# Stovetop pressure cooker for the family kitchen

**Who and why**
- Households of three or four who cook beans, stews and tough cuts several times a week, and want them done sooner on the hob they already have.
- Middle price. 200,000 a year.

**Cooking**
- Water boils at 115 to 120 °C in normal use.
- At least 2.5 L of food when two-thirds full.
- Inside mouth 200 mm, the standard cookware size.
- Works on gas, ceramic and induction hobs up to 2 kW; flat contact at least 160 mm across.

**Handling**
- Empty mass 2.6 kg at most.
- Fits a shelf 500 mm deep with 240 mm of clear height.
- Carried brim-full in two bare hands.
- Releasing the lid takes less than 15 N from one thumb.
- A 50 N sideways shove near the end of a handle does no harm.

**Safety**
- The lid can't be opened while there is pressure inside.
- With the lid only partly closed, pressure stays below 5 kPa at full hob power.
- If the normal steam outlet blocks, a second, independent release keeps the pressure below 220 kPa and resets itself.
- Twice the normal cooking pressure leaves no lasting distortion.
- The user can check and clean the steam outlet without tools.
- Approval to EN 12778 before sale.

**Environment**
- Boiling, salty and acid food; steam; washing up after every use.

**Maker**
- A cookware factory that presses, welds and polishes sheet metal.
- Its press tools can't form undercuts: every pressed shape must come straight off its punch. Holes may be pierced from the side.

**Design reasoning**

Heights are from the hob, radii from the pot's axis.

## 1. What steam asks of the cooker

- Boiling at 117 °C needs about 80 kPa above atmosphere.
- A 2 kW hob makes 2,000 W / 2,200 J/g = 0.9 g/s of steam. Every outlet must pass that.
- The second release will need some pressure above its opening point, so I design the shell for 200 kPa, not just the 160 kPa asked.
- On a seal of about 105 mm radius, 200 kPa lifts the lid with π × 105² × 0.2 = 6.9 kN.

## 2. Holding the lid down

- **A lid that seats from inside** must be oval to pass its own mouth, which loses the round 200 mm opening.
- **A clamp bar across the top** carries 6.9 kN over 224 mm: 386 N·m. At 200 MPa that is a steel bar of about 25 × 21.5 mm, nearly 1 kg.
- **A bayonet** spreads the thrust over the rim. Six lugs take 1.15 kN each, and a 30° turn brings the two long handles into line, which shows that it is shut.

Pot and lid lugs overlap by 4 mm, or 3 mm with the lid pushed fully across its 1 mm of play. A stop in the skirt meets a pot lug at both ends of the turn.

## 3. A lid that comes off its punch

A flat 1.5 mm disc would bear about 1.24 × 0.2 × (100/1.5)² = 1,100 MPa. The lid therefore rises 4.5 mm from its edge to the foot of a raised centre, and works as a shell. The raised centre also keeps the vent's hanging parts above the pot's mouth.

Lugs folded 5 mm inward would trap a one-piece lid on its punch. The skirt is therefore a separate rim, laser welded on just below the shoulder. The stop is a 4 mm slug welded into the rim. The seam sees about 6.9 kN / 1,050 mm² = 7 MPa and lies outside the gasket's lips, so it seals nothing.

The silicone gasket has two lips that steam spreads against lid and pot. A 20 mm wide window in the skirt lets it bulge and vent if all else fails.

## 4. Pot and base

The pot is 1.2 mm 304, drawn, for food and polish. 304 alone spreads heat poorly and induction hardly heats it, so a 3 mm aluminium core lies under the floor, closed in by a 0.6 mm cap of magnetic 430.

The pot's lugs set the wall. Loaded at the tip, 8.9 mm from mid-wall, a root 46 mm wide and 1.2 mm thick bears 1,150 × 8.9 / (46 × 1.2²/6) = 930 MPa at 200 kPa. Drawing should thicken the rim to about 1.45 mm, which brings this to 635 MPa, and should harden it above that. The pot must not be annealed after its last draw. A 1.0 mm pot would save about 190 g, but raises this stress by 44%.

## 5. Regulating with a weight

A weight depends only on its mass and its seat, where a spring regulator adds the spring's tolerance.

- A 2 mm seat passes just 0.9 g/s, with no margin.
- A 4 mm seat needs 102 g.
- A 3 mm seat passes about 2 g/s before losses, and 57 g holds it shut: 0.56 N / 7.07 mm² = 79 kPa.

A wire retainer keeps the weight from being blown off, but yields to a pull by hand. The vent is bored right through, so it can be looked through and rodded. A perforated cover keeps food out, under a knurled nut.

## 6. The second release

A spring presses a conical silicone nose on a 5 mm bore with 3.4 N: 3.4 / 19.6 mm² = about 170 kPa. At its full 1.5 mm lift the force is 3.8 N, so about 190 kPa. The spring then reseats it. The red cap tightens metal to metal on the valve's body, so the handle's thickness can't alter the setting.

## 7. No pressure half-closed, no opening under pressure

One float does both jobs.

- **Down,** it leaves 21 mm² open beside its square stem. 0.9 g/s through that needs roughly 4 kPa, and the guide's six 2.5 mm bleeds, 29 mm² in all, add about 2 kPa. That makes 6 kPa, which is too much.
- **Turning the lid** pushes a 4 mm lock pin outward over a pot lug. The pin carries a plate that covers the float, so it can't rise and seal.
- **Fully shut,** the pin springs in behind the lug, and the plate's 9.5 mm hole stands over the float.
- **Under steam,** the float rises 4.5 mm and its 8 mm head stands through the hole. The plate can then move only about 1 mm; the pin needs 3.9 mm to clear the lug.

The thumb slide draws plate and pin 5 mm against a spring that rises from 3.4 to 6.7 N.

## 8. Handles

Full, the cooker weighs (2.76 + 4.3) × 9.81 = 69 N. I allow 45 N on each hand. One long handle alone would leave it all to one wrist, so a short helper grip stands opposite.

Grips are phenolic, which insulates and doesn't soften near the hob. The long handle is split: the lower half stays with the pot, the upper turns with the lid, 1.5 mm apart. Steel brackets join them to the metal, so nothing pierces the pot.

## Making the pieces

- **Pot, lid, rim, base cap, vent cover (stainless sheet):** blanked, drawn and, where they have holes, pierced; sloped steps and no undercuts.
- **Base core (aluminium 1050):** blanked, then bonded to pot and cap by one hot blow, which spreads it into the corner.
- **Brackets, lock plate (304):** progressive dies; holes kept off the bends. The lid stop is blanked.
- **Weight, needle, vent pipe, vent nut, safety body, float guide (304), safety cap (aluminium 6061, anodised red):** turned from bar; all but the needle are drilled.
- **Lock pin, safety rod (304), float (aluminium 5052; its anodising isn't in the model yet):** cold headed, grooves rolled.
- **Handles, helper grip, knob (phenolic):** pressed, with draft, and cored from the hidden side.
- **Inlay, badge (PA6), slide, knob cap (glass-filled PA6):** injection moulded.
- **Gasket, safety seal:** moulded silicone. **Washers, float seal:** cut from silicone sheet.
- **Springs:** coiled stainless wire. **Retainer:** bent from hard 301 wire.
- **Bought:** screws, nuts, weld nut, wave washers, E-clips, threaded inserts.

## Assembly

1. Bond the base; weld both brackets to the pot; polish.
2. Screw on the lower handle, then the helper grip with its badge.
3. Weld rim and stop to the lid; polish; weld on the bracket; fit lock pin, spring and clips.
4. Clamp vent and float guide through the lid; add the cover, the float and its seal.
5. Fit inlay, lock plate and slide to the upper handle; screw it on.
6. Build the safety valve, put it through handle and lid, and tighten its nut from below.
7. Insert the gasket; turn the lid shut; push on the weight.

## Check against the brief

- **Boiling point:** met by calculation, about 117 °C at 79 kPa.
- **Food:** met, two-thirds of 4.28 L is 2.85 L. **Mouth:** met, 200 mm.
- **Base:** met, magnetic and flat over about 181 mm; bowing on a hot 2 kW hob to be tested.
- **Mass:** missed, 2.76 kg against 2.6. The thicker pot wall is the price of its lugs. A 1.0 mm pot would bring 2.57 kg, but with 44% more stress in them, so I ask the buyer: will 2.76 kg do?
- **Shelf:** met, about 434 mm long and 211 mm high.
- **Carrying, cool grips:** to be tested.
- **Thumb force:** 6.7 N from the spring at full travel; friction to be tested.
- **Sideways shove:** to be tested. The notches in the lid bracket are the weak place, estimated near yield at 60 N.
- **Locked under pressure:** to be tested.
- **Partly closed below 5 kPa:** missed by calculation, about 6 kPa. The float guide needs larger bleeds, then a test at full hob power.
- **Blocked outlet:** to be tested; full lift at about 190 kPa.
- **Twice cooking pressure:** to be tested with water on the first pots. At 160 kPa the lug roots bear about 510 MPa even at 1.45 mm, over twice the yield of annealed 304, so the drawn rim's thickness and hardness must be measured first; if they fall short, the pot needs a thicker wall. The stress in the lid's crown, with its flats and holes, must also be worked out.
- **Cleaning:** met; weight and cover come off by hand.
- **Salt, acid, steam, washing up:** to be tested, above all on the float, which must be anodised, and at the base cap's edge.
- **EN 12778:** to be tested.
- **Price, 200,000 a year:** not costed; cycle times are still to be worked out.

Two more points to watch. The stop overlaps its lug by 2.2 mm when the lid is centred, and by 1.2 mm with the lid pushed fully across. If it slipped past, 30° beyond shut would free the lid under steam, since the lock pin bars only the way back. A 3 mm slug would leave only 0.2 mm with the lid pushed across, so it is 4 mm thick; a shove on the upper handle under pressure has to prove it. The float's seal grips its stem by only 0.2 mm on the radius, so its tightness needs a steam test.

design.py (build123d, millimetres) builds the pieces and their assembly, and ends with product, the parts list, where each made piece names the folder of its shop programs. Part 1 of 2:

FILE: design.py
"""Stovetop pressure cooker, 4 litres, 80 kPa. The long handle points along +y."""
from math import atan, copysign, cos, degrees, radians, sin, tan

from build123d import *


# Pot and its three-layer base. Heights are from the floor.
WALL, LID_T = 1.2, 1.5
MOUTH_R = 100
POT_R = MOUTH_R + WALL
BASE_T, BASE_H, BASE_FILLET = 0.6, 20, 10
CORE_T, CORE_RIM_Z = 3, 10  # the core fills the cap's corner up to this height
POT_Z = BASE_T + CORE_T
TAPER, TAPER_Z = 3, 36  # the wall draws in toward the base
FLANGE_Z, FLANGE_R, FLANGE_BEND, LUG_R = 140.6, 105, 1.5, 109.5

# Bayonet. Angles run anticlockwise from the long handle.
LUGS, TURN = 6, 30
POT_LUG, PIN_RAMP = (1.8, 28.2), (23, 29.5)  # from, to; the first lug ends in a 20 degree ramp for the lock pin, so that the float is covered before the lugs hook
LID_LUG_AT, LID_LUG_W, RAMP, RAMP_R = 14.3, 37, 32, 5  # each lug is folded from the skirt, and ramps down to it at both ends
LID_LUG_ANGLES = [LID_LUG_AT + k * 360 / LUGS for k in range(LUGS)]
LID_LUG_R, LID_LUG_Z = 105.5, FLANGE_Z - 0.1
FOLD_Z = LID_LUG_Z + LID_T
STOP_AT, STOP_Z, STOP_R = 210, 140.3, 107.3
STOP_W, STOP_H, STOP_CORNER, STOP_T, STOP_PLAY = 6.4, 4.4, 1.5, 4, 0.1  # the dimple is a slug, welded sunk in a hole of the skirt
WINDOW_ASIDE, WINDOW_W, WINDOW_H = 28, 20, 4.5  # gasket relief between two lugs, square to the stop

# Lid. Its top is crowned from EDGE_Z up to CROWN_Z, to bear the pressure.
LID_R, SKIRT_Z, SHOULDER_Z, SHOULDER_BEND, BOSS_Z = 112, 135, 151, 3, 175
CROWN_R, CROWN_Z, EDGE_R, EDGE_Z = 37.5, 165.5, 99.3, 161
SKIRT_R = LID_R - LID_T
SEAM_Z, SEAM_GAP = 147.5, 0.2  # lugs under the shoulder would lock the lid on its punch, so the rim is pressed apart and laser welded on here
CUP_Z = SKIRT_Z - 4  # floor of the cup that the rim is cut from
SAFETY_Y, FLOAT_Y = 62.5, 87
PORT_PITCH, PORT_AF = 1, 14
PORT_D, PORT_L, GUIDE_D, GUIDE_L = 8, 10.5, 10, 8  # M8 x 1 on vent and safety valve, M10 x 1 on the float's guide
PORT_PLAY, PORT_SHOULDER, WASHER_W = 0.2, 1, 2  # each valve's shoulder seats on the lid, inside its washer
WASHER_T, WASHER_SQUEEZED = 1.5, 1.2
PORTS = [(0, BOSS_Z, PORT_D), (SAFETY_Y, 163, PORT_D), (FLOAT_Y, EDGE_Z, GUIDE_D)]  # y, height of its flat seat, thread
VENT_Z, SAFETY_Z, GUIDE_Z = [z + WASHER_SQUEEZED for _, z, _ in PORTS]
GASKET_LIP = 0.8  # each lip is pressed in so far

# Regulator: 57 g on a 3 mm seat lifts at 79 kPa. The weight hangs on its needle and can rock.
SEAT_D, PIPE_BORE, PIPE_H, PIPE_COLLAR = 3, 4, 13, 2
BEAD_D, BEAD_LAND, BEAD_LEAD, BEAD_RAMP, NECK_D = 8.9, 0.6, 1.6, 25, 6  # the retainer slips over the pipe's bead both ways
VENT_NUT_H, VENT_NUT_BORE, VENT_NUT_TAPPED, VENT_NUT_CHAMFER = 15.5, 12.5, 9.5, 0.5
VENT_HOLE_D, VENT_HOLE_Z = 3, 10.5
STUD_D, STUD_PITCH, STUD_L, RELIEF_D, RELIEF_W = 4, 0.7, 7.5, 3.1, 1.3  # on the weight
COVER_STUD_D, COVER_STUD_PITCH, COVER_RELIEF_D = 5, 0.8, 4  # on the vent nut
COVER_D, COVER_H, COVER_T, COVER_HOLES, COVER_HOLE_D, COVER_HOLE_R = 34, 15, 0.5, 12, 2.5, 11.5
WEIGHT_Z, WEIGHT_D, WEIGHT_H, WEIGHT_LIFT = BOSS_Z + 2, 31, 9, 3
WEIGHT_BOSS_D, WEIGHT_BOSS_H, WEIGHT_BORE, WEIGHT_ROOF = 18, 22, 9.4, 14.7
RECESS_D, RECESS_H = 21, 3
RING_WIRE, RING_R, RING_BEND, RING_END = 0.5, 4.35, 1.3, 6.1  # retainer, an open triangle of spring wire: its sides lie at RING_R, and spread 0.35 over the bead
RING_GROOVE, RING_LIP_D = (16, 5.9, 0.7), 14.2  # diameter, height and width of its groove, and the lip that its corners and ends snap behind
EXHAUSTS, EXHAUST_D, EXHAUST_R = 6, 3.5, 5.2  # flutes along the bore, nearly seven times the seat's area
NEEDLE_D, NEEDLE_L, NEEDLE_FIT = 5, 8, 0.025  # knurled shank, pressed in by its shoulder
NEEDLE_TIP, NEEDLE_CONE_D = 1, 4  # 60 degree point
NEEDLE_Z = VENT_Z + PIPE_H - (SEAT_D - NEEDLE_TIP) / 2 / tan(radians(30))
KNOB_Z, KNOB_H, KNOB_D, KNOB_FOOT_D = WEIGHT_Z + WEIGHT_H, 20.5, 30.5, 22.5
KNOB_CAP_D, KNOB_CAP_H = 31.5, 4
INSERT_D, INSERT_L, CAP_INSERT_L = 5, 4, 6  # heat-set inserts M4 for a 5 mm hole, drawn without the knurl that melts in

# Safety valve: 3.4 N on a 5 mm seat lifts at 170 kPa. Heights are from its washer, and from the red cap's underside.
HEAD_Z = 176.5  # face of the upper handle
RED_CAP_Z = HEAD_Z + 0.3  # the cap is tightened on the valve's body, clear of the handle
SAFETY_H, SAFETY_LIFT = RED_CAP_Z - SAFETY_Z, 1.5
SAFETY_D, SAFETY_AF, SAFETY_HEAD = 14, 16, 3  # the body's hexagon head lies in the handle and holds its nose down
SAFETY_SEAT, SAFETY_BORE = 1, 5  # the seat is the edge of the bore
SAFETY_THREAD, SAFETY_TAPPED, SAFETY_MOUTH = 10, 7.5, (10.3, 1.7)  # M10 x 1; diameter and depth of its counterbore
RED_CAP_D, RED_CAP_H, RED_HOLE_D, RED_HOLE_Z, RED_HOLE_AT = 20.5, 8.5, 2.4, 2.1, 35
SPIGOT_L, SPIGOT_BORE, SPIGOT_ROOF, ROOF_CONE = 6.5, 7.2, 3.3, 118  # the conical roof centres the spring and leads the rod in
ROD_GUIDE_D, ROD_ROOF = 4.3, 7.5  # the cap guides and stops the rod
STEM_D, STEM_END, ROD_COLLAR_D, ROD_COLLAR_H = 4, 1.2, 6, 1.2
SEAL_BORE, SEAL_GROOVE_D = 2.8, 3.2  # both seals are stretched into a groove
NOSE_D, NOSE_TIP_D, NOSE_L, NOSE_GRIP = 6.8, 2.8, 2.9, 1.5  # the rod's rubber nose, a 90 degree cone
POPPET_Z = SAFETY_Z + SAFETY_SEAT + NOSE_L - (SAFETY_BORE - NOSE_TIP_D) / 2 - 0.2  # the nose is pressed on the seat

# Float. While it is down, 21 mm2 stay open beside its square stem, and a half-closed cooker stays under 4 kPa.
GUIDE_AF, GUIDE_BORE, GUIDE_WELL_D, GUIDE_LEDGE, GUIDE_CHAMFER = 16, 7, 8.4, 3, 0.7
BLEEDS, BLEED_D, BLEED_Z = 6, 2.5, 2
FLOAT_D, FLOAT_HEAD, FLOAT_SQUARE, FLOAT_LIFT = 8, 5.4, 4.2, 4.5  # raised, its head stands through the lock plate and still in its well
SEAL_D, SEAL_T, SEAL_GRIP = 10, 2, 1.7  # the float's groove nips the seal

# Lock
TRAVEL = 5
PIN_D, PIN_Y, PIN_Z, PIN_HEAD_D, PIN_HEAD_H = 4, 105.6, 140.7, 7, 1.5
SKIRT_HOLE, GUIDE_HOLE = PIN_D + 0.2, PIN_D + 0.4  # the pin runs in both
CLIP_GROOVE_D, CLIP_T = 3.2, 0.6  # E-clip DIN 6799, drawn as a closed ring
PLATE_T, PLATE_W, PLATE_Y, PLATE_LEG_Y, PLATE_Z, PLATE_BEND = 1.2, 14, 78, 126.8, 171.2, 4
GUIDE_H = PLATE_Z - 0.1 - GUIDE_Z  # the plate's free end slides on the float's guide, so that it can't cock
SLIDE_W, SLIDE_L, SLIDE_H, SLIDE_Y, SLIDE_Z = 21, 20, 2.8, 122, 174.5
TAB_W, TAB_L, TAB_Y, PEG_D, PEG_X = 12, 3.5, 119, 2.5, 3.3  # under the slide

# Long handles. Sections: y, half width at the split, half width at the far face, height of that face, corner radius
NOSE_Y, HOLLOW_END, HOLE_D = 44, 259, 11
ARCH, SPLIT_GAP = ((113, 130), (200, 140.5), (280, 133)), 1.5
UPPER_ROWS = [(66, 29, 24.5, HEAD_Z, 4), (76, 30, 25.3, HEAD_Z, 4), (86, 31.8, 26, HEAD_Z, 4), (96, 33.2, 25.3, HEAD_Z, 5), (106, 32.8, 22.4, 176.3, 6.5),
              (116, 30.3, 18.6, 175.8, 8), (126, 27, 15.4, 174.9, 8.5), (136, 24, 13.5, 171.2, 7.5), (146, 21.2, 12.6, 165, 6.2), (156, 18.8, 12.4, 161.6, 5),
              (166, 17, 12.4, 161.8, 4.5), (176, 15.9, 12.6, 162.6, 4.2), (186, 15.2, 12.8, 163.4, 4), (196, 14.9, 13, 163.9, 4), (206, 14.8, 13.1, 164.3, 4),
              (216, 14.8, 13.2, 164.7, 4.6), (226, 14.8, 13.2, 165.1, 5.8), (237, 14.8, 13.2, 165.5, 7.6), (255, 14.8, 13.2, 166.8, 10)]
UPPER_Z, NOSE_R = 126, 19  # foot of the upper handle's sections, corners of its nose
UPPER_TAIL, LOWER_TAIL = (17, 8, 9, 13), (11, 9, 4, -8)  # rounded ends: length, how far the sides and the far face draw in, lean
SCALLOP, SCALLOP_L, SCALLOP_R, SCALLOP_BLEND = (27, 80, 182), 58, 8.5, 3  # middle, length and radius of the spindle that scoops each edge of the head
LOWER_ROWS = [(98, 25, 22, 87, 6), (119, 24.5, 20.5, 92, 6), (140, 21.8, 18, 107, 6), (161, 17.3, 15, 115.5, 5.5), (182, 15.3, 13.5, 117, 5),
              (203, 14.8, 13, 116.5, 5), (224, 14.8, 13, 115, 5), (245, 14.8, 13, 112, 5), (260, 14.8, 13, 109, 5)]
INLAY_TOP, INLAY_T = ((155, 161.6), (190, 163.9), (221, 165)), 2
HOOK_Y, HOOK_ROOT, HOOK_L, HOOK_T, HOOK_X, HOOK_BARB, HOOK_Z = (168, 208), (161.5, 163.5), 6, 1.2, 3, 0.6, 154.5
BRACKET_T, BEND_R = 2, 2
SHELF_W, SHELF_END, GUIDE_Y, GUIDE_W, NOTCH_W = 38.2, 127.5, 123, 10, 3.1  # lid bracket
SHELF_Z, LID_FOOT_Z = SHOULDER_Z - SHOULDER_BEND + BEND_R, FOLD_Z  # its feet lie on the whole band between the lugs' fold and the shoulder
LID_FOOT_AT, LID_FOOT_W, LID_SCREW_X, LID_SCREW_Y = 6.3, 12.5, 13.5, 122
PIP_D, LID_PIP_PITCH, HAT_PIP_PITCH = 2.5, 6.5, 14  # two projection welds on each foot of both brackets
HAT_Y, HAT_W, HAT_H, HAT_Z, HAT_FOOT_AT, HAT_FOOT_L = 113, 23, 24, 106, 9, 6.5  # pot bracket
POT_SCREW_Z, POT_SCREW_Y, POT_SCREW_HOLE = 102, HAT_Y + 7.5, 5.5
WELD_NUT_AF, WELD_NUT_H, PILOT_D, PILOT_H = 9, 4, 7, 0.7  # DIN 929 M5

# Helper handle
HELPER_T, HELPER_W, HELPER_LEG_W, HELPER_Z, HELPER_LOW_Z = 2.5, 66, 12, 158, 122.5
HELPER_KNEES, BAR_Y, HELPER_FOOT_Z, SPOT_D = (-108, -130), (-133, -141.5), 108, 4
HELPER_FOOT_AT = degrees(atan((HELPER_W - HELPER_LEG_W) / 2 / (POT_R + 1)))
TONGUE_W, TONGUE_Y, HELPER_SCREW_Y, HELPER_SCREW_Z = 15, -153, -147, 152.5
GRIP_W, GRIP_BUMP_W, GRIP_Y, GRIP_Z = 76, 33, (-129.5, -160.3, -163.5), (144, 161)  # tip of the lip, front, bump; underside, top
GRIP_ROWS = [(-155.7, 38, 37.3, 1.2), (-151.5, 38.3, 36, 1.5), (-147.5, 40, 33.6, 1.8), (-143.5, 44.5, 31, 1.8)]  # y, half widths below and on top, edge radius: the ends slope in toward the bar
LIP_Z, LIP_CHEEK, LIP_CHISEL = 151, 157.2, 4.6  # underside, height beside the bar, and how far its end slopes back under the legs
BADGE_W, BADGE_L, BADGE_Y, BADGE_Z = 22.5, 19, -146.5, 164.5

# Springs: outside diameter, wire, fitted length
LOCK_SPRING = (6, 0.5, GUIDE_Y - LID_R - CLIP_T - 0.05)
SAFETY_SPRING_D, SAFETY_SPRING_Z = 5.8, POPPET_Z + NOSE_GRIP + ROD_COLLAR_H
SPRING_ROOF = SPIGOT_ROOF + (SPIGOT_BORE - SAFETY_SPRING_D) / 2 / tan(radians(ROOF_CONE / 2))
SAFETY_SPRING = (SAFETY_SPRING_D, 0.45, RED_CAP_Z + SPRING_ROOF - SAFETY_SPRING_Z)

MIN = (Align.CENTER, Align.CENTER, Align.MIN)
MAX = (Align.CENTER, Align.CENTER, Align.MAX)


def outline(*corners):
    """A face through corners (u, v) or (u, v, radius)."""
    with BuildSketch() as face:
        Polygon(*[c[:2] for c in corners], align=None)
        for u, v, radius in (c for c in corners if len(c) > 2):
            fillet(face.vertices().sort_by_distance((u, v, 0))[0], radius)
    return face.sketch


def mirrored(*half):
    """The corners of a symmetric outline, from its right half."""
    return [*half, *[(-c[0], *c[1:]) for c in reversed(half) if c[0]]]


def parallel(path, gap):
    """The corners of a path that runs at gap to the left of this one."""
    points = [Vector(c[:2]) for c in path]
    ways = [(b - a).normalized() for a, b in zip(points, points[1:])]
    corners = []
    for corner, point, u, v in zip(path, points, ways[:1] + ways, ways + ways[-1:]):
        point += Vector(0, 0, 1).cross(u + v) * gap / (1 + u.dot(v))
        corners.append((point.X, point.Y, *[r - gap * copysign(1, u.cross(v).Z) for r in corner[2:]]))
    return corners


def sheet(path, thickness):
    """The section of sheet metal that lies to the left of a path."""
    return outline(*path, *reversed(parallel(path, thickness)))


def revolved(section, angle=360, start=0):
    with BuildPart() as body:
        with BuildSketch(Plane.XZ.rotated((0, 0, start))):
            add(section)
        revolve(axis=Axis.Z, revolution_arc=angle)
    return body.part


def polar(radius, angle):
    return -radius * sin(radians(angle)), radius * cos(radians(angle))


def facing(angle, radius, z):
    """A plane on a round wall that looks outward, with its y axis up."""
    return Plane((*polar(radius, angle), z), x_dir=polar(1, angle + 90), z_dir=polar(1, angle))


def hexagon(flats, height, z=0):
    with BuildPart() as bar:
        with BuildSketch(Plane.XY.offset(z)):
            RegularPolygon(flats / 2, 6, major_radius=False)
        extrude(amount=height)
    return bar.part


def tube(outer, bore, length):
    with BuildPart() as piece:
        Cylinder(outer / 2, length, align=MIN)
        Hole(bore / 2)
    return piece.part


def turned(profile, grooves=()):
    """A round piece from the corners (r, z) of its outside, bottom to top, with grooves (diameter, from, width)."""
    with BuildSketch() as section:
        add(outline((0, profile[0][1]), *[c for c in profile if c[0]], (0, profile[-1][1])))
        for d, z, width in grooves:
            with Locations((d / 2, z)):
                Rectangle(20, width, align=Align.MIN, mode=Mode.SUBTRACT)
    return revolved(section.sketch)


def point(d, angle=140):
    """The height of a drill's point."""
    return d / 2 / tan(radians(angle / 2))


def drilled(d, depth, angle=140):
    """What a drill takes, from z = 0 upward."""
    return turned([(d / 2, 0), (d / 2, depth), (0, depth + point(d, angle))])


def wall_r(z):
    return POT_R - (TAPER_Z - z) * tan(radians(TAPER))


# Outer faces of the drawn shells, from the axis outward
POT_PATH = [(0, POT_Z), (wall_r(POT_Z), POT_Z, BASE_FILLET), (POT_R, TAPER_Z, 30), (POT_R, FLANGE_Z, FLANGE_BEND), (LUG_R, FLANGE_Z)]
BASE_PATH = [(0, 0), (wall_r(0) + BASE_T, 0, BASE_FILLET), (wall_r(BASE_H) + BASE_T, BASE_H)]
LID_PATH = [(0, BOSS_Z), (28.5, BOSS_Z, 4), (CROWN_R, CROWN_Z, 3), (EDGE_R, EDGE_Z, 5), (101, SHOULDER_Z, 2.4), (LID_R, SHOULDER_Z, SHOULDER_BEND), (LID_R, SEAM_Z)]
COVER_PATH = [(0, 0), (COVER_D / 2, 0, 3), (COVER_D / 2, COVER_H)]


def make_pot():
    with BuildPart() as pot:
        add(revolved(sheet(POT_PATH, WALL)))
        start, end = POT_LUG
        following = start + 360 / LUGS
        crest, foot = PIN_RAMP
        with BuildSketch(Plane.XY.offset(FLANGE_Z - WALL)):  # gaps between the lugs, and the ramp
            with PolarLocations(0, LUGS):
                add(outline(polar(LUG_R + 10, end), polar(LUG_R + 10, following), polar(MOUTH_R, following), polar(MOUTH_R, end)))
            add(outline(polar(MOUTH_R, crest), polar(LUG_R + 5, crest), polar(LUG_R + 5, foot), polar(MOUTH_R, foot)))
            add(outline(polar(MOUTH_R, crest), polar(LUG_R, crest), polar(FLANGE_R, foot)), mode=Mode.SUBTRACT)
            Circle(FLANGE_R, mode=Mode.SUBTRACT)
        extrude(amount=3 * WALL, mode=Mode.SUBTRACT)
    return pot.part


def make_base_core():
    """As the bonding blow leaves it, spread into the room between cap and pot."""
    with BuildSketch() as section:
        add(outline(*parallel(BASE_PATH, BASE_T), (0, BASE_H)))
        add(outline(*POT_PATH[:2], (POT_R, TAPER_Z), (0, TAPER_Z)), mode=Mode.SUBTRACT)
        Rectangle(2 * LID_R, 2 * CORE_RIM_Z, mode=Mode.INTERSECT)
    return revolved(section.sketch)


def make_base_cap():
    return revolved(sheet(BASE_PATH, BASE_T))


def valve_seats(drop=0):
    """What lies over the two flat seats that are pressed into the crown, under the handle."""
    with BuildPart() as seats:
        for y, z, d in PORTS[1:]:
            flat = d / 2 + PORT_SHOULDER + WASHER_W + 0.5
            with Locations((0, y, z - drop)):
                Cone(flat, flat + 5, 2, align=MIN)
    return seats.part


def make_lid():
    with BuildPart() as lid:
        add(revolved(outline(*LID_PATH, (0, SEAM_Z))) - valve_seats())
        add(revolved(outline(*parallel(LID_PATH, -LID_T), (0, SEAM_Z))) - valve_seats(LID_T), mode=Mode.SUBTRACT)
        for y, z, d in PORTS:
            with Locations((0, y, z)):
                Hole((d + PORT_PLAY) / 2)
    return lid.part


def rim_cup(inset):
    """The cup that the rim is cut from, so far inside its outer face. Six ridges in its floor become the lugs."""
    z, run = LID_LUG_Z - LID_T, (LID_LUG_Z - LID_T - CUP_Z + 1) / tan(radians(RAMP))
    ridge = mirrored((LID_LUG_W / 2, z, RAMP_R), (LID_LUG_W / 2 + run, CUP_Z - 1))
    ridge = parallel([ridge[2], ridge[3], ridge[0], ridge[1]], inset)
    with BuildPart() as cup:
        with Locations((0, 0, CUP_Z + inset)):
            Cylinder(LID_R - inset, 30, rotation=(0, 0, LID_LUG_AT), align=MIN)
        for angle in LID_LUG_ANGLES[:LUGS // 2]:
            with BuildSketch(facing(angle, 0, 0)):
                add(outline(*ridge, (ridge[-1][0], CUP_Z - 2), (ridge[0][0], CUP_Z - 2)))
            extrude(amount=LID_R + 1, both=True, mode=Mode.SUBTRACT)
        fillet(cup.faces().group_by(Axis.Z)[0].edges().filter_by(GeomType.LINE), RAMP_R - inset)
        wall = cup.faces().filter_by(GeomType.CYLINDER).sort_by(SortBy.AREA)[-1]
        fillet([edge for edge in wall.edges() if edge.center().Z < FOLD_Z], 2 * LID_T - inset)
    return cup.part


def rim_opening():
    """What is punched out of the cup's floor."""
    with BuildSketch() as opening:
        Circle(SKIRT_R - 2)
        for angle in LID_LUG_ANGLES:
            with Locations(Rot(Z=angle)):
                add(outline(*mirrored((LID_LUG_W / 2 - 2, MOUTH_R), (LID_LUG_W / 2 + 10, LID_R - 4), (LID_LUG_W / 2, LID_R + 5))), mode=Mode.SUBTRACT)
        Circle(LID_LUG_R)
    return opening.sketch


def make_lid_rim():
    with BuildPart() as rim:
        add(rim_cup(0) - rim_cup(LID_T))
        with Locations((0, 0, SKIRT_Z)):
            Cylinder(LID_R + 1, SEAM_Z - SEAM_GAP - SKIRT_Z, align=MIN, mode=Mode.INTERSECT)
        with BuildSketch(Plane.XY.offset(CUP_Z)):
            add(rim_opening())
        extrude(amount=SEAM_Z - CUP_Z, mode=Mode.SUBTRACT)
        with BuildSketch(facing(STOP_AT - 90, MOUTH_R, SEAM_Z)):
            with Locations((-WINDOW_ASIDE, 0)):
                RectangleRounded(WINDOW_W, 2 * WINDOW_H, 1.5)
        extrude(amount=LID_R - MOUTH_R, mode=Mode.SUBTRACT)
        with BuildSketch(facing(STOP_AT, LID_R, STOP_Z)):
            RectangleRounded(STOP_W + STOP_PLAY, STOP_H + STOP_PLAY, STOP_CORNER)
        with BuildSketch(facing(0, LID_R, PIN_Z)):
            Circle(SKIRT_HOLE / 2)
        extrude(amount=2 * LID_T, both=True, mode=Mode.SUBTRACT)
    return rim.part


def make_lid_stop():
    """Ends the turn at both ends, also when the gasket lifts the freed lid."""
    with BuildPart() as stop:
        with BuildSketch():
            RectangleRounded(STOP_W, STOP_H, STOP_CORNER)
        extrude(amount=STOP_T)
    return stop.part

def make_gasket():
    """Two lips that open toward the steam; the lower one spans the pot's rim wherever the lid's play puts it. z = 0 is the pot's flange."""
    room = SHOULDER_Z - LID_T - FLANGE_Z - WALL
    return revolved(outline((SKIRT_R, 2.2, 0.6), (SKIRT_R, room - 1.8, 1.5), (106, room + GASKET_LIP - 0.4), (103.6, room + GASKET_LIP, 0.5), (103.4, room - 1.2, 0.5),
                            (108, 4, 0.5), (104, 1.8, 3), (100.6, 1.2, 0.5), (100.9, -GASKET_LIP, 0.5), (104, -GASKET_LIP), (106.2, 1.2)))


def foot_bend(radius, thickness, top, bottom):
    """Section (r, z) of a bracket's foot: up the wall, then outward with its upper face at top."""
    return sheet([(radius, bottom), (radius, top, 2 * thickness), (radius + 2 * thickness + 0.01, top)], -thickness)


# Inner face of the pot bracket: toe, heel and top corner
HAT_X, HAT_TOE = HAT_W / 2 - BRACKET_T, facing(-HAT_FOOT_AT, POT_R, 0).from_local_coords((-HAT_FOOT_L, 0))
HAT_PATH = [(HAT_TOE.X, HAT_TOE.Y), (HAT_X, (POT_R - HAT_X * sin(radians(HAT_FOOT_AT))) / cos(radians(HAT_FOOT_AT)), BEND_R + BRACKET_T),
            (HAT_X, HAT_Y - BRACKET_T, BEND_R)]


def make_pot_bracket():
    with BuildPart() as bracket:
        with BuildSketch(Plane.XY.offset(HAT_Z)):
            add(sheet(mirrored(*HAT_PATH), -BRACKET_T))
        extrude(amount=HAT_H / 2, both=True)
        with Locations(facing(0, HAT_Y, POT_SCREW_Z)):
            Hole(PILOT_D / 2 + 0.05, BRACKET_T)
        for side in (-1, 1):  # dents that the projection welds leave
            with Locations(facing(side * HAT_FOOT_AT, POT_R + BRACKET_T, HAT_Z)):
                with Locations([(side * (HAT_FOOT_L - 4), v * HAT_PIP_PITCH / 2) for v in (-1, 1)]):
                    Hole(PIP_D / 2, 0.15)
    return bracket.part


def shelf_ear(side):
    """Corners round a screw's ear, and of the notch that frees the pin's guide."""
    notch_x, notch_y = GUIDE_W / 2 + NOTCH_W, GUIDE_Y - BEND_R - 0.1
    return [(side, SHELF_END, 4), (notch_x, SHELF_END, 1), (notch_x, notch_y, 1), (GUIDE_W / 2, notch_y)]


def make_lid_bracket():
    reach = LID_R + BRACKET_T + BEND_R
    inner, outer = [facing(-LID_FOOT_AT, reach, 0).from_local_coords((u, 0)) for u in (LID_FOOT_W / 2, -LID_FOOT_W / 2)]
    bend_y = GUIDE_Y - BEND_R
    with BuildPart() as bracket:
        with BuildSketch(Plane.XY.offset(SHELF_Z)):  # shelf
            add(outline(*mirrored((inner.X, inner.Y), (outer.X, outer.Y), *shelf_ear(outer.X), (GUIDE_W / 2, bend_y))))
            with Locations((LID_SCREW_X, LID_SCREW_Y), (-LID_SCREW_X, LID_SCREW_Y)):
                Circle(4.5 / 2, mode=Mode.SUBTRACT)
        extrude(amount=BRACKET_T)
        for angle in (-LID_FOOT_AT, LID_FOOT_AT):  # feet on the skirt
            with BuildSketch(Plane.YZ.rotated((0, 0, angle))):
                add(foot_bend(LID_R, BRACKET_T, SHELF_Z + BRACKET_T, LID_FOOT_Z))
        extrude(amount=LID_FOOT_W / 2, both=True)
        with Locations([facing(angle, LID_R + BRACKET_T, (LID_FOOT_Z + SHELF_Z - BEND_R) / 2) for angle in (-LID_FOOT_AT, LID_FOOT_AT)]):
            with GridLocations(LID_PIP_PITCH, 0, 2, 1):  # dents that the projection welds leave
                Hole(PIP_D / 2, 0.15)
        with BuildSketch(Plane.YZ):  # guide for the lock pin
            add(sheet([(bend_y - 0.01, SHELF_Z), (GUIDE_Y, SHELF_Z, BEND_R), (GUIDE_Y, SKIRT_Z + 0.5)], BRACKET_T))
        extrude(amount=GUIDE_W / 2, both=True)
        with Locations(facing(0, GUIDE_Y, PIN_Z)):
            Hole(GUIDE_HOLE / 2, BRACKET_T)
    return bracket.part


HELPER_PATH = [(-MOUTH_R + 5, HELPER_LOW_Z), (HELPER_KNEES[0], HELPER_LOW_Z, HELPER_T), (HELPER_KNEES[1], HELPER_Z, 2 * HELPER_T), (TONGUE_Y, HELPER_Z)]


def make_helper_bracket():
    leg_x = HELPER_W / 2 - HELPER_LEG_W
    reach = POT_R + 2 * HELPER_T
    inner, outer = [(x, -(reach - x * sin(radians(HELPER_FOOT_AT))) / cos(radians(HELPER_FOOT_AT))) for x in (leg_x, HELPER_W / 2)]
    with BuildPart() as bracket:
        with BuildSketch(Plane.YZ):
            add(sheet(HELPER_PATH, HELPER_T))
        extrude(amount=HELPER_W / 2, both=True)
        with BuildSketch():  # two legs, the bar and its tongue
            add(outline(*mirrored((leg_x, BAR_Y[0]), inner, outer, (HELPER_W / 2, BAR_Y[1], 1.5), (TONGUE_W / 2, BAR_Y[1], 1), (TONGUE_W / 2, TONGUE_Y, 2))))
            with Locations((0, HELPER_SCREW_Y)):
                Circle(4.5 / 2, mode=Mode.SUBTRACT)
        extrude(amount=HELPER_Z + 1, mode=Mode.INTERSECT)
        angle = 180 + HELPER_FOOT_AT
        aside = (Vector(inner) + Vector(outer)).dot(Vector(polar(0.5, angle - 90)))
        with BuildPart():  # feet on the wall
            with BuildSketch(Plane.YZ.rotated((0, 0, angle)).offset(aside)):
                add(foot_bend(POT_R, HELPER_T, HELPER_LOW_Z, HELPER_FOOT_Z))
            extrude(amount=HELPER_LEG_W / 2 / cos(radians(HELPER_FOOT_AT)), both=True)
            with Locations(facing(angle, POT_R + HELPER_T, HELPER_FOOT_Z + SPOT_D)):  # dent that the spot weld leaves
                Hole(SPOT_D / 2, 0.15)
            mirror(about=Plane.YZ)
    return bracket.part


def under_helper_grip():
    """All that lies under the helper grip, whose underside is flat and then rises to the lip."""
    with BuildPart() as below:
        with BuildSketch(Plane.YZ):
            add(outline((-200, GRIP_Z[0]), (-153, GRIP_Z[0], 6), (-143, LIP_Z, 3), (-100, LIP_Z), (-100, 100), (-200, 100)))
        extrude(amount=GRIP_W, both=True)
        with BuildSketch(Plane.XY.offset(GRIP_Z[1] - 4)):  # cored
            with Locations((20, -152), (-20, -152)):
                RectangleRounded(20, 8, 2)
        with BuildSketch(Plane.XY.offset(HELPER_SCREW_Z)):
            with Locations((0, HELPER_SCREW_Y)):
                Circle(9.8 / 2)
            with Locations((0, -157.5)):
                RectangleRounded(13, 4.5, 2)
        extrude(amount=-16, taper=-1.5)
    return below.part


def handle_nose(row, foot, top, *plan):
    """The rounded front of a handle, from the right half of its plan; it runs on into the section of this row."""
    y, near, far, *_, radius = row
    with BuildPart() as nose:
        with BuildSketch(Plane.XY.offset(foot)):
            add(outline(*mirrored(*plan, (near, y + 10))))
        extrude(amount=top - foot, taper=degrees(atan((near - far) / (top - foot))))
        fillet(nose.edges().group_by(Axis.Z)[-1], radius)
        split(bisect_by=Plane.XZ.offset(-y))
    return nose.part


def make_helper_grip():
    tip, front, bump = GRIP_Y
    lip_z, foot, top = HELPER_Z - HELPER_T, GRIP_Z[0] - 1, GRIP_Z[1]
    with BuildPart() as grip:
        add(handle_nose(GRIP_ROWS[0], foot, top, (GRIP_BUMP_W / 2 - 1.5, bump, 3), (GRIP_BUMP_W / 2 + 1, front, 2), (GRIP_W / 2, front, 4.5)))
        for y, near, far, radius in GRIP_ROWS:
            with BuildSketch(Plane.XZ.offset(-y)):
                add(outline(*mirrored((near, foot), (far, top, radius))))
        loft()
        extrude(grip.faces().sort_by(Axis.Y)[-1], amount=tip - y, dir=(0, 1, 0))  # lip
        with BuildSketch(Plane.XY.offset(foot)):  # land along its edges
            Rectangle(GRIP_W + 0.8, -3 * bump)
        extrude(amount=top - foot + 1, taper=1, mode=Mode.INTERSECT)
        with BuildSketch(Plane.YZ):  # step down to the lip, and its chisel end
            add(outline((tip + 1, LIP_Z - 1), (tip - 0.2, LIP_Z - 1), (tip - 0.3, LIP_Z + 0.6), (tip - LIP_CHISEL, LIP_CHEEK), (BAR_Y[1] - 0.3, LIP_CHEEK, 0.8), (y - 0.4, top + 1), (tip + 1, top + 1)))
        extrude(amount=GRIP_W, both=True, mode=Mode.SUBTRACT)
        with BuildSketch(Plane.XY.offset(lip_z)):  # seat of the bar
            with Locations((0, BAR_Y[1] - 0.3)):
                Rectangle(HELPER_W + 0.6, 20, align=(Align.CENTER, Align.MIN))
        extrude(amount=6, taper=-2, mode=Mode.SUBTRACT)
        with BuildSketch(Plane.XY.offset(lip_z)):  # seat of the tongue
            with Locations((0, TONGUE_Y - 0.35)):
                RectangleRounded(TONGUE_W + 0.7, 20, 2, align=(Align.CENTER, Align.MIN))
        extrude(amount=6, taper=-1, mode=Mode.SUBTRACT)
        add(under_helper_grip(), mode=Mode.SUBTRACT)
        with Locations((0, HELPER_SCREW_Y, lip_z)):
            Hole(4.5 / 2)
    return grip.part


def under_badge():
    """The bar and the grip that the badge lies on, and its cored hollow; z = 0 is the top of the bar."""
    step, edge = GRIP_Z[1] - HELPER_Z, BAR_Y[1] - BADGE_Y
    with BuildPart() as below:
        with BuildSketch(Plane.YZ):
            add(outline((-30, -20), (30, -20), (30, 0), (edge - 0.6, 0), (edge - 1.9, step), (-30, step)))
        extrude(amount=30, both=True)
        with BuildSketch(Plane.XY.offset(step + 1.2)):
            RectangleRounded(BADGE_W - 4, BADGE_L - 4, 1)
        extrude(amount=-5, taper=-1)
        fillet(below.edges().group_by(Axis.Z)[-1], 0.5)
        with BuildSketch():  # boss for the insert
            with Locations((0, HELPER_SCREW_Y - BADGE_Y)):
                Circle(4.4)
        extrude(amount=step + 2, taper=-1, mode=Mode.SUBTRACT)
        with Locations((0, HELPER_SCREW_Y - BADGE_Y)):
            Cylinder(INSERT_D / 2, INSERT_L + 1, align=MIN)
    return below.part


def make_badge():
    """Covers the tongue, and is the nut of the grip's screw."""
    height = BADGE_Z - HELPER_Z
    with BuildPart() as badge:
        with BuildSketch():
            RectangleRounded(BADGE_W, BADGE_L, 1.5)
        extrude(amount=height, taper=3)
        fillet(badge.edges().group_by(Axis.Z)[-1], 0.8)
        add(under_badge(), mode=Mode.SUBTRACT)
        with BuildSketch(Plane.XY.offset(height)):  # rectangular groove in the face
            RectangleRounded(BADGE_W - 6.5, BADGE_L - 5.5, 1)
            RectangleRounded(BADGE_W - 9.5, BADGE_L - 8.5, 0.5, mode=Mode.SUBTRACT)
        extrude(amount=-0.5, mode=Mode.SUBTRACT)
    return badge.part


def lofted(rows, split_z, length, narrow, drop, lean):
    """A handle through its sections. The last one leans, and closes in a rounded end."""
    y, near, far, z, radius = rows[-1]
    end = [(y + length * sin(a), near - narrow * inward, far - narrow * inward, z + copysign(drop, split_z - z) * inward, radius * (1 - 0.6 * inward))
           for a in map(radians, (0, 20, 40, 60, 80)) for inward in [1 - cos(a)]]
    with BuildPart() as handle:
        for stretch in (rows, end):
            for y, near, far, z, radius in stretch:
                tilt = radians(lean if y >= rows[-1][0] else 0)
                with BuildSketch(Plane((0, y, split_z), x_dir=(1, 0, 0), z_dir=(0, -cos(tilt), -sin(tilt)))):
                    add(outline(*mirrored((near, 0), (far, z - split_z, radius))))
            loft()
    return handle.part


def under_arch(*inner, drop=0):
    """All that lies under the arch between the two handles, and under the corners that lead to it. It is round about the pot, so the lid can turn."""
    arch = [(r, z - drop) for r, z in ARCH]
    with BuildSketch() as section:
        with BuildLine():
            ThreePointArc(*arch)
            Polyline(arch[-1], (350, arch[-1][1]), (350, 40), (0, 40), *inner, arch[0])
        make_face()
    return revolved(section.sketch, 180)


def under_upper_handle():
    """The lid, the arch, and the rooms for the valves, the lock and the bracket."""
    ceiling, back = PLATE_Z + PLATE_T + 0.3, PLATE_LEG_Y + PLATE_T + TRAVEL + 0.6
    channel, shelf = PLATE_W / 2 + 0.4, SHELF_W / 2 + 0.4
    with BuildPart() as below:
        add(under_arch((0, CROWN_Z + 0.8), (CROWN_R, CROWN_Z + 0.8), (97.5, EDGE_Z + 0.6), (100.3, EDGE_Z - 2), (102.5, SHOULDER_Z + 1.2), (110.7, SHOULDER_Z + 0.5), (LID_R + 0.5, SHOULDER_Z - 2)))
        for z, corners in ((ceiling, [(17.5, NOSE_Y + 8, 10), (22, 92, 8), (13, 103, 3), (channel, 103, 1), (channel, back)]),
                           (SHELF_Z + BRACKET_T, [(shelf, 106, 1), (shelf, SHELF_END + 0.5, 4), (9, SHELF_END + 0.5, 1), (9, back + 3, 2)]),
                           (HOOK_Z, [(11.5, 140, 3), (8.3, 180), (8.3, HOLLOW_END, 5)])):
            with BuildSketch(Plane.XY.offset(z)):
                add(outline(*mirrored(*corners)))
            extrude(amount=125 - z, taper=-1)
        fillet(below.edges().sort_by_distance((0, back, ceiling))[0], PLATE_BEND + 2)  # over the lock plate's bend
        with BuildSketch(Plane.XY.offset(RED_CAP_Z - SAFETY_HEAD - 4.5)):  # boss under the safety valve's head
            add(outline(*mirrored((SAFETY_D / 2 + 3, NOSE_Y + 6), (SAFETY_D / 2 + 3, SAFETY_Y + SAFETY_D / 2 + 3, 8))))
        extrude(amount=5, taper=-5, mode=Mode.SUBTRACT)
        with Locations([(x, LID_SCREW_Y, SHELF_Z) for x in (-LID_SCREW_X, LID_SCREW_X)]):  # pilot holes
            Cylinder(3.6 / 2, 14, align=MIN)
    return below.part


def under_inlay(drop):
    """All that lies so far under the arched face of the inlay."""
    first, _, last = arch = [(y, z - drop) for y, z in INLAY_TOP]
    with BuildPart() as below:
        with BuildSketch(Plane.YZ):
            with BuildLine():
                ThreePointArc(*arch)
                Polyline(last, (260, last[1]), (260, 120), (120, 120), (120, first[1]), first)
            make_face()
        extrude(amount=40, both=True)
    return below.part


def inlay_plan(play=0):
    return outline(*mirrored((6.5 + play, INLAY_TOP[0][0] - play, 4 + play), (9 + play, INLAY_TOP[2][0] + play, 8 + play)))


def spindle():
    with BuildSketch() as section:
        with BuildLine():
            arc = ThreePointArc((0, -SCALLOP_L / 2), (SCALLOP_R, 0), (0, SCALLOP_L / 2))
            Line(arc @ 1, arc @ 0)
        make_face()
    return revolved(section.sketch, start=90)


def make_upper_handle():
    with BuildPart() as handle:
        add(handle_nose(UPPER_ROWS[0], UPPER_Z, HEAD_Z, (UPPER_ROWS[0][1], NOSE_Y, NOSE_R)))
        add(lofted(UPPER_ROWS, UPPER_Z, *UPPER_TAIL))
        for side in (-1, 1):
            with Locations(Location((side * SCALLOP[0], *SCALLOP[1:]), (90, -side * 3, 0))):
                add(spindle(), mode=Mode.SUBTRACT)
        fillet([edge for face in handle.faces().filter_by(GeomType.REVOLUTION) for edge in face.edges()], SCALLOP_BLEND)
        add(under_upper_handle(), mode=Mode.SUBTRACT)
        with BuildSketch(Plane.XY.offset(SLIDE_Z)):  # seat of the slide
            with Locations((0, SLIDE_Y + TRAVEL / 2)):
                RectangleRounded(SLIDE_W + 0.6, SLIDE_L + TRAVEL + 1.2, 1.8)
        extrude(amount=4, taper=-5, mode=Mode.SUBTRACT)
        with BuildPart(mode=Mode.SUBTRACT):  # seat of the inlay
            with BuildSketch(Plane.XY.offset(158)):
                add(inlay_plan(0.35))
            extrude(amount=9)
            add(under_inlay(INLAY_T), mode=Mode.SUBTRACT)
        with BuildSketch(Plane.XY.offset(HOOK_Z)):  # slots for the inlay's hooks
            with Locations([(0, y) for y in HOOK_Y]):
                Rectangle(2 * HOOK_X + 0.1, HOOK_L + 1)
        with BuildSketch(Plane.XY.offset(CROWN_Z + 2)):  # hole and hexagon pocket for the safety valve
            with Locations((0, SAFETY_Y)):
                Circle(SAFETY_D / 2 + 0.25)
        with BuildSketch(Plane.XY.offset(RED_CAP_Z - SAFETY_HEAD)):
            with Locations((0, SAFETY_Y)):
                RegularPolygon(SAFETY_AF / 2 + 0.25, 6, major_radius=False)
        with BuildSketch(Plane.XY.offset(PLATE_Z)):
            with Locations((0, FLOAT_Y)):
                Circle(HOLE_D / 2)
            with Locations((0, TAB_Y + TRAVEL / 2 - 0.2)):  # the slot's outer end stops the slide
                Rectangle(TAB_W + 0.6, TAB_L + TRAVEL + 0.5)
        extrude(amount=9, taper=-0.6, mode=Mode.SUBTRACT)
    return handle.part


def lower_handle_room():
    """All that lies under the lower handle's top, less its cored hollows."""
    with BuildPart() as room:
        add(under_arch((0, ARCH[0][1] - 3), (MOUTH_R, ARCH[0][1] - 3), drop=SPLIT_GAP))
        for z, corners in ((113, [(14.5, 117, 3), (13, 138, 3)]), (121, [(12.5, 142, 3), (8.7, 180), (8.7, HOLLOW_END, 5)])):
            with BuildSketch(Plane.XY.offset(z)):
                add(outline(*mirrored(*corners)))
            extrude(amount=145 - z, taper=-1.5, mode=Mode.SUBTRACT)
    return room.part


def lower_handle_root():
    """Room for the pot, the socket that keys the handle on its bracket, and the screw."""
    with BuildPart() as root:
        Cylinder(POT_R + BRACKET_T + 0.6, HEAD_Z, align=MIN)
        with BuildSketch(facing(0, HAT_Y, HAT_Z)):
            Rectangle(HAT_W + 0.7, HAT_H + 0.7)
        extrude(amount=-14, taper=-1)
        with BuildSketch(facing(0, HAT_Y, POT_SCREW_Z)):
            Circle(POT_SCREW_HOLE / 2 + 0.25)
        extrude(amount=POT_SCREW_Y - HAT_Y + 0.5)
    return root.part


def make_lower_handle():
    with BuildPart() as handle:
        add(lofted(LOWER_ROWS, 143, *LOWER_TAIL))
        add(lower_handle_room(), mode=Mode.INTERSECT)
        add(lower_handle_root(), mode=Mode.SUBTRACT)
        with BuildSketch(Plane.XY.offset(POT_SCREW_Z + 6)):  # way in for the screw
            with Locations((0, POT_SCREW_Y + 0.05)):
                RectangleRounded(12.5, 40, 0.8, align=(Align.CENTER, Align.MIN))
        extrude(amount=-22, taper=-0.6, mode=Mode.SUBTRACT)
    return handle.part


def make_inlay():
    with BuildPart() as inlay:
        with BuildSketch(Plane.XY.offset(158)):
            add(inlay_plan())
        extrude(amount=8)
        add(under_inlay(0), mode=Mode.INTERSECT)
        add(under_inlay(INLAY_T), mode=Mode.SUBTRACT)
        for y, z in zip(HOOK_Y, HOOK_ROOT):  # snap hooks
            with BuildSketch(Plane.XZ.offset(-y)):
                add(outline((HOOK_X, z), (HOOK_X, HOOK_Z - 0.2), (HOOK_X + HOOK_BARB + 0.05, HOOK_Z - 0.2), (HOOK_X + HOOK_BARB + 0.05, HOOK_Z - 0.5),
                            (HOOK_X - 0.4, HOOK_Z - 2.5), (HOOK_X - HOOK_T + 0.2, HOOK_Z - 2.5), (HOOK_X - HOOK_T, z)))
                mirror(about=Plane.YZ)
        extrude(amount=HOOK_L / 2, both=True)
    return inlay.part


def make_slide(staked=True):
    """z = 0 is its seat on the handle."""
    depth = SLIDE_Z - PLATE_Z - PLATE_T
    head_d, head_h = 4.2, 1
    with BuildPart() as slide:
        with BuildSketch():
            RectangleRounded(SLIDE_W, SLIDE_L, 1.5)
        extrude(amount=SLIDE_H, taper=4)
        fillet(slide.edges().group_by(Axis.Z)[-1], 0.6)
        with BuildSketch(Plane.XY.offset(SLIDE_H)):  # sunk panel with ribs for the thumb
            RectangleRounded(SLIDE_W - 5, SLIDE_L - 5, 1)
            with GridLocations(0, 4, 1, 3):
                SlotOverall(11, 1.8, mode=Mode.SUBTRACT)
        extrude(amount=-0.7, mode=Mode.SUBTRACT)
        with Locations((0, TAB_Y - SLIDE_Y)):  # tab in the handle's slot, with two pegs through the lock plate
            Box(TAB_W, TAB_L, depth, align=MAX)
            with Locations((PEG_X, 0, -depth), (-PEG_X, 0, -depth)):
                Cylinder(PEG_D / 2, PLATE_T + (0 if staked else head_h * (head_d / PEG_D) ** 2), align=MAX)
                if staked:
                    with Locations((0, 0, -PLATE_T)):
                        Cylinder(head_d / 2, head_h, align=MAX)
    return slide.part


PLATE_PATH = [(PLATE_Y, PLATE_Z), (PLATE_LEG_Y, PLATE_Z, PLATE_BEND), (PLATE_LEG_Y, PIN_Z - 3.5)]
PLATE_HOLES = [(0, FLOAT_Y, FLOAT_D + 1.5), (-PEG_X, TAB_Y, PEG_D + 0.1), (PEG_X, TAB_Y, PEG_D + 0.1)]
FORK_W, FORK_Z = PIN_D + 0.8, PIN_Z + 0.6


def make_lock_plate():
    with BuildPart() as plate:
        with BuildSketch(Plane.YZ):
            add(sheet(PLATE_PATH, PLATE_T))
        extrude(amount=PLATE_W / 2, both=True)
        for x, y, d in PLATE_HOLES:
            with Locations((x, y, PLATE_Z)):
                Hole(d / 2, 2 * PLATE_T)
        with BuildSketch(facing(0, PLATE_LEG_Y, FORK_Z)):  # fork over the lock pin
            SlotCenterPoint((0, -5), (0, 0), FORK_W)
        extrude(amount=PLATE_T, mode=Mode.SUBTRACT)
    return plate.part


CLIP_Y = (LID_R + 0.05, PLATE_LEG_Y - CLIP_T - 0.1)  # one clip takes the spring, the other keeps the fork against the head
PIN_L = PLATE_LEG_Y + PLATE_T + 0.1 - PIN_Y
PIN_GROOVES = [(CLIP_GROOVE_D, y - PIN_Y - 0.04, CLIP_T + 0.15) for y in CLIP_Y]
PIN_PROFILE = [(PIN_D / 2 - 0.8, 0), (PIN_D / 2, 0.8), (PIN_D / 2, PIN_L), (PIN_HEAD_D / 2, PIN_L), (PIN_HEAD_D / 2, PIN_L + PIN_HEAD_H - 0.4), (PIN_HEAD_D / 2 - 0.4, PIN_L + PIN_HEAD_H)]

def make_lock_pin():
    return turned(PIN_PROFILE, PIN_GROOVES)


def port_profile(d, length):
    """The threaded end of a valve, and the shoulder that seats on the lid."""
    shoulder = d / 2 + PORT_SHOULDER
    return [(d / 2 - 0.7, -length), (d / 2, 0.7 - length), (d / 2, -WASHER_SQUEEZED), (shoulder, -WASHER_SQUEEZED), (shoulder, 0)]


BEAD_Z, BEAD_SLOPE = PIPE_H - BEAD_LEAD - BEAD_LAND, tan(radians(BEAD_RAMP))
PIPE_PROFILE = [(NECK_D / 2, PIPE_COLLAR), (NECK_D / 2, BEAD_Z - (BEAD_D - NECK_D) / 2 / BEAD_SLOPE), (BEAD_D / 2, BEAD_Z), (BEAD_D / 2, BEAD_Z + BEAD_LAND),
                (BEAD_D / 2 - BEAD_LEAD * BEAD_SLOPE, PIPE_H)]
PIPE_DRILLED = PORT_L + PIPE_H - 3


def make_vent_pipe():
    with BuildPart() as pipe:
        add(turned(port_profile(PORT_D, PORT_L) + [(NECK_D / 2, 0)] + PIPE_PROFILE))
        add(hexagon(PORT_AF, PIPE_COLLAR))
        with Locations((0, 0, -PORT_L)):
            add(drilled(PIPE_BORE, PIPE_DRILLED), mode=Mode.SUBTRACT)
        Hole(SEAT_D / 2)
    return pipe.part


def stud_profile(d, z):
    return [(d / 2, z), (d / 2, z + STUD_L - 0.5), (d / 2 - 0.5, z + STUD_L)]


def make_vent_nut():
    """Hollow nut with cross holes, and a bored stud for the cover, so that the vent can be looked through and rodded; z = 0 bears on the lid."""
    with BuildPart() as nut:
        add(hexagon(PORT_AF, VENT_NUT_H))
        add(turned(stud_profile(COVER_STUD_D, VENT_NUT_H), [(COVER_RELIEF_D, VENT_NUT_H, RELIEF_W)]))
        add(drilled(PORT_D - PORT_PITCH, VENT_NUT_BORE), mode=Mode.SUBTRACT)
        with Locations(Rot(180, 0, 0)):
            CounterSinkHole(PORT_D / 2, PORT_D / 2 + VENT_NUT_CHAMFER, VENT_NUT_TAPPED, 90)
        Hole(COVER_HOLE_D / 2)
        with Locations(facing(0, 0, VENT_HOLE_Z)):
            Hole(VENT_HOLE_D / 2)
    return nut.part


def washer_sizes(d):
    """Outside and bore of the washer for a valve of this thread."""
    return d + 2 * (PORT_SHOULDER + WASHER_W), d + 2 * PORT_SHOULDER


def make_valve_washer():
    return tube(*washer_sizes(PORT_D), WASHER_T)


def make_guide_washer():
    return tube(*washer_sizes(GUIDE_D), WASHER_T)


def make_vent_cover():
    with BuildPart() as cover:
        add(revolved(sheet(COVER_PATH, COVER_T)))
        Hole(COVER_STUD_D / 2 + 0.15)
        with PolarLocations(COVER_HOLE_R, COVER_HOLES):
            Hole(COVER_HOLE_D / 2)
    return cover.part


WEIGHT_PROFILE = [(WEIGHT_D / 2 - 1.5, 0), (WEIGHT_D / 2, 1.2), (WEIGHT_D / 2, 4.2), (KNOB_FOOT_D / 2, WEIGHT_H), (WEIGHT_BOSS_D / 2, WEIGHT_H),
                  (WEIGHT_BOSS_D / 2, 17.5), (4, 20.5), (4, WEIGHT_BOSS_H), *stud_profile(STUD_D, WEIGHT_BOSS_H)]
NEEDLE_TOP = NEEDLE_Z + NEEDLE_L - WEIGHT_Z


def make_weight():
    with BuildPart() as weight:
        add(turned(WEIGHT_PROFILE, [(RELIEF_D, WEIGHT_BOSS_H, RELIEF_W)]))
        for d, z, width in ((RECESS_D, 0, RECESS_H), (RING_LIP_D, 0, sum(RING_GROOVE[1:])), (WEIGHT_BORE, 0, WEIGHT_ROOF), RING_GROOVE):
            with Locations((0, 0, z)):
                Cylinder(d / 2, width, align=MIN, mode=Mode.SUBTRACT)
        add(drilled(NEEDLE_D, NEEDLE_TOP), mode=Mode.SUBTRACT)
        with PolarLocations(EXHAUST_R, EXHAUSTS, 90):
            add(drilled(EXHAUST_D, WEIGHT_ROOF, 118), mode=Mode.SUBTRACT)
    return weight.part


NEEDLE_R, NEEDLE_POINT = (NEEDLE_D + NEEDLE_FIT) / 2, (NEEDLE_CONE_D - NEEDLE_TIP) / 2 / tan(radians(30))
NEEDLE_PROFILE = [(NEEDLE_TIP / 2, 0), (NEEDLE_CONE_D / 2, NEEDLE_POINT), (NEEDLE_R, NEEDLE_POINT), (NEEDLE_R, NEEDLE_L - 0.6), (NEEDLE_R - 0.3, NEEDLE_L)]


def make_needle():
    return turned(NEEDLE_PROFILE)


def make_retainer():
    corner = RING_R * tan(radians(60))
    end = Vector(RING_END, -RING_R).rotate(Axis.Z, 120)
    with BuildPart() as ring:
        with BuildLine() as wire:
            FilletPolyline(end, (corner, -RING_R), (-corner, -RING_R), (-end.X, end.Y), radius=RING_BEND)
        with BuildSketch(Plane(wire.wire() @ 0, z_dir=wire.wire() % 0)):
            Circle(RING_WIRE / 2)
        sweep()
    return ring.part


def make_knob():
    bore = WEIGHT_BOSS_D / 2 + 0.2
    return revolved(outline((bore, 0), (KNOB_FOOT_D / 2, 0, 0.6), (KNOB_FOOT_D / 2 + 0.4, 8.5, 15), (KNOB_D / 2, KNOB_H),
                            (KNOB_D / 2 - 2.5, KNOB_H), (KNOB_D / 2 - 2.6, KNOB_H - 2.5), (bore + 0.2, 9.5)))


KNOB_INSERT_Z = WEIGHT_Z + WEIGHT_BOSS_H + 0.7 - KNOB_Z - KNOB_H  # a wave washer presses in this gap


def make_knob_cap():
    """Screws on the weight's stud and clamps the knob; z = 0 is the knob's rim."""
    rim, spigot = KNOB_CAP_D / 2, KNOB_D / 2 - 2.8
    with BuildSketch() as section:
        with BuildLine():
            ThreePointArc((0, KNOB_CAP_H), (rim / 2, KNOB_CAP_H - 0.3), (rim - 0.1, KNOB_CAP_H - 1.2))
            Polyline((rim - 0.1, KNOB_CAP_H - 1.2), (rim, 0), (spigot, 0), (spigot - 0.1, -2), (spigot - 1.3, -2), (spigot - 1.4, 0.4), (4.4, 0.8),
                     (4.25, KNOB_INSERT_Z), (INSERT_D / 2, KNOB_INSERT_Z), (INSERT_D / 2, KNOB_INSERT_Z + CAP_INSERT_L + 0.5), (2.1, 1), (0, 1), (0, KNOB_CAP_H))
        make_face()
        for corner, radius in (((rim, KNOB_CAP_H), 2), ((spigot - 1.4, 0.4), 0.8), ((4.4, 0.8), 0.5), ((2.1, 1), 0.5)):
            fillet(section.vertices().sort_by_distance((*corner, 0))[0], radius)
    return revolved(section.sketch)


def make_safety_body():
    mouth_d, mouth_depth = SAFETY_MOUTH
    with BuildPart() as body:
        add(turned([*port_profile(PORT_D, PORT_L), (SAFETY_D / 2, 0), (SAFETY_D / 2, SAFETY_H)]))
        add(hexagon(SAFETY_AF, SAFETY_HEAD, SAFETY_H - SAFETY_HEAD))
        with Locations((0, 0, SAFETY_H)):
            CounterBoreHole(SAFETY_BORE / 2, (SAFETY_THREAD - PORT_PITCH) / 2, SAFETY_H - SAFETY_SEAT)
            CounterBoreHole(SAFETY_THREAD / 2, mouth_d / 2, mouth_depth, SAFETY_TAPPED)
    return body.part


ROD_L = RED_CAP_Z + ROD_ROOF - SAFETY_LIFT - POPPET_Z
ROD_PROFILE = [(STEM_D / 2 - 0.4, -STEM_END), (STEM_D / 2, 0.4 - STEM_END), (STEM_D / 2, NOSE_GRIP), (ROD_COLLAR_D / 2, NOSE_GRIP), (ROD_COLLAR_D / 2, NOSE_GRIP + ROD_COLLAR_H),
               (STEM_D / 2, NOSE_GRIP + ROD_COLLAR_H), (STEM_D / 2, ROD_L - 0.7), (STEM_D / 2 - 0.7, ROD_L)]


def make_safety_rod():
    """z = 0 is the lower side of the groove that holds its seal."""
    return turned(ROD_PROFILE, [(SEAL_GROOVE_D, 0, NOSE_GRIP)])


NOSE_SOCKET = [*ROD_PROFILE[:2], (STEM_D / 2, 0), (SEAL_BORE / 2, 0), (SEAL_BORE / 2, NOSE_GRIP)]


def make_safety_seal():
    """A conical nose that is stretched over the rod's end, and leaves the inlet clear."""
    with BuildPart() as seal:
        add(turned([(NOSE_TIP_D / 2, -NOSE_L), (NOSE_D / 2, (NOSE_D - NOSE_TIP_D) / 2 - NOSE_L), (NOSE_D / 2, NOSE_GRIP)]))
        add(turned(NOSE_SOCKET), mode=Mode.SUBTRACT)
    return seal.part


RED_CAP_PROFILE = [(SAFETY_THREAD / 2 - 0.7, -SPIGOT_L), (SAFETY_THREAD / 2, 0.7 - SPIGOT_L), (SAFETY_THREAD / 2, 0), (RED_CAP_D / 2 - 0.4, 0),
                   (RED_CAP_D / 2 - 0.4, 4.2), (RED_CAP_D / 2, 4.6), (RED_CAP_D / 2, 5.6)]
DOME_R = ((RED_CAP_D / 2) ** 2 + (RED_CAP_H - 5.6) ** 2) / 2 / (RED_CAP_H - 5.6)
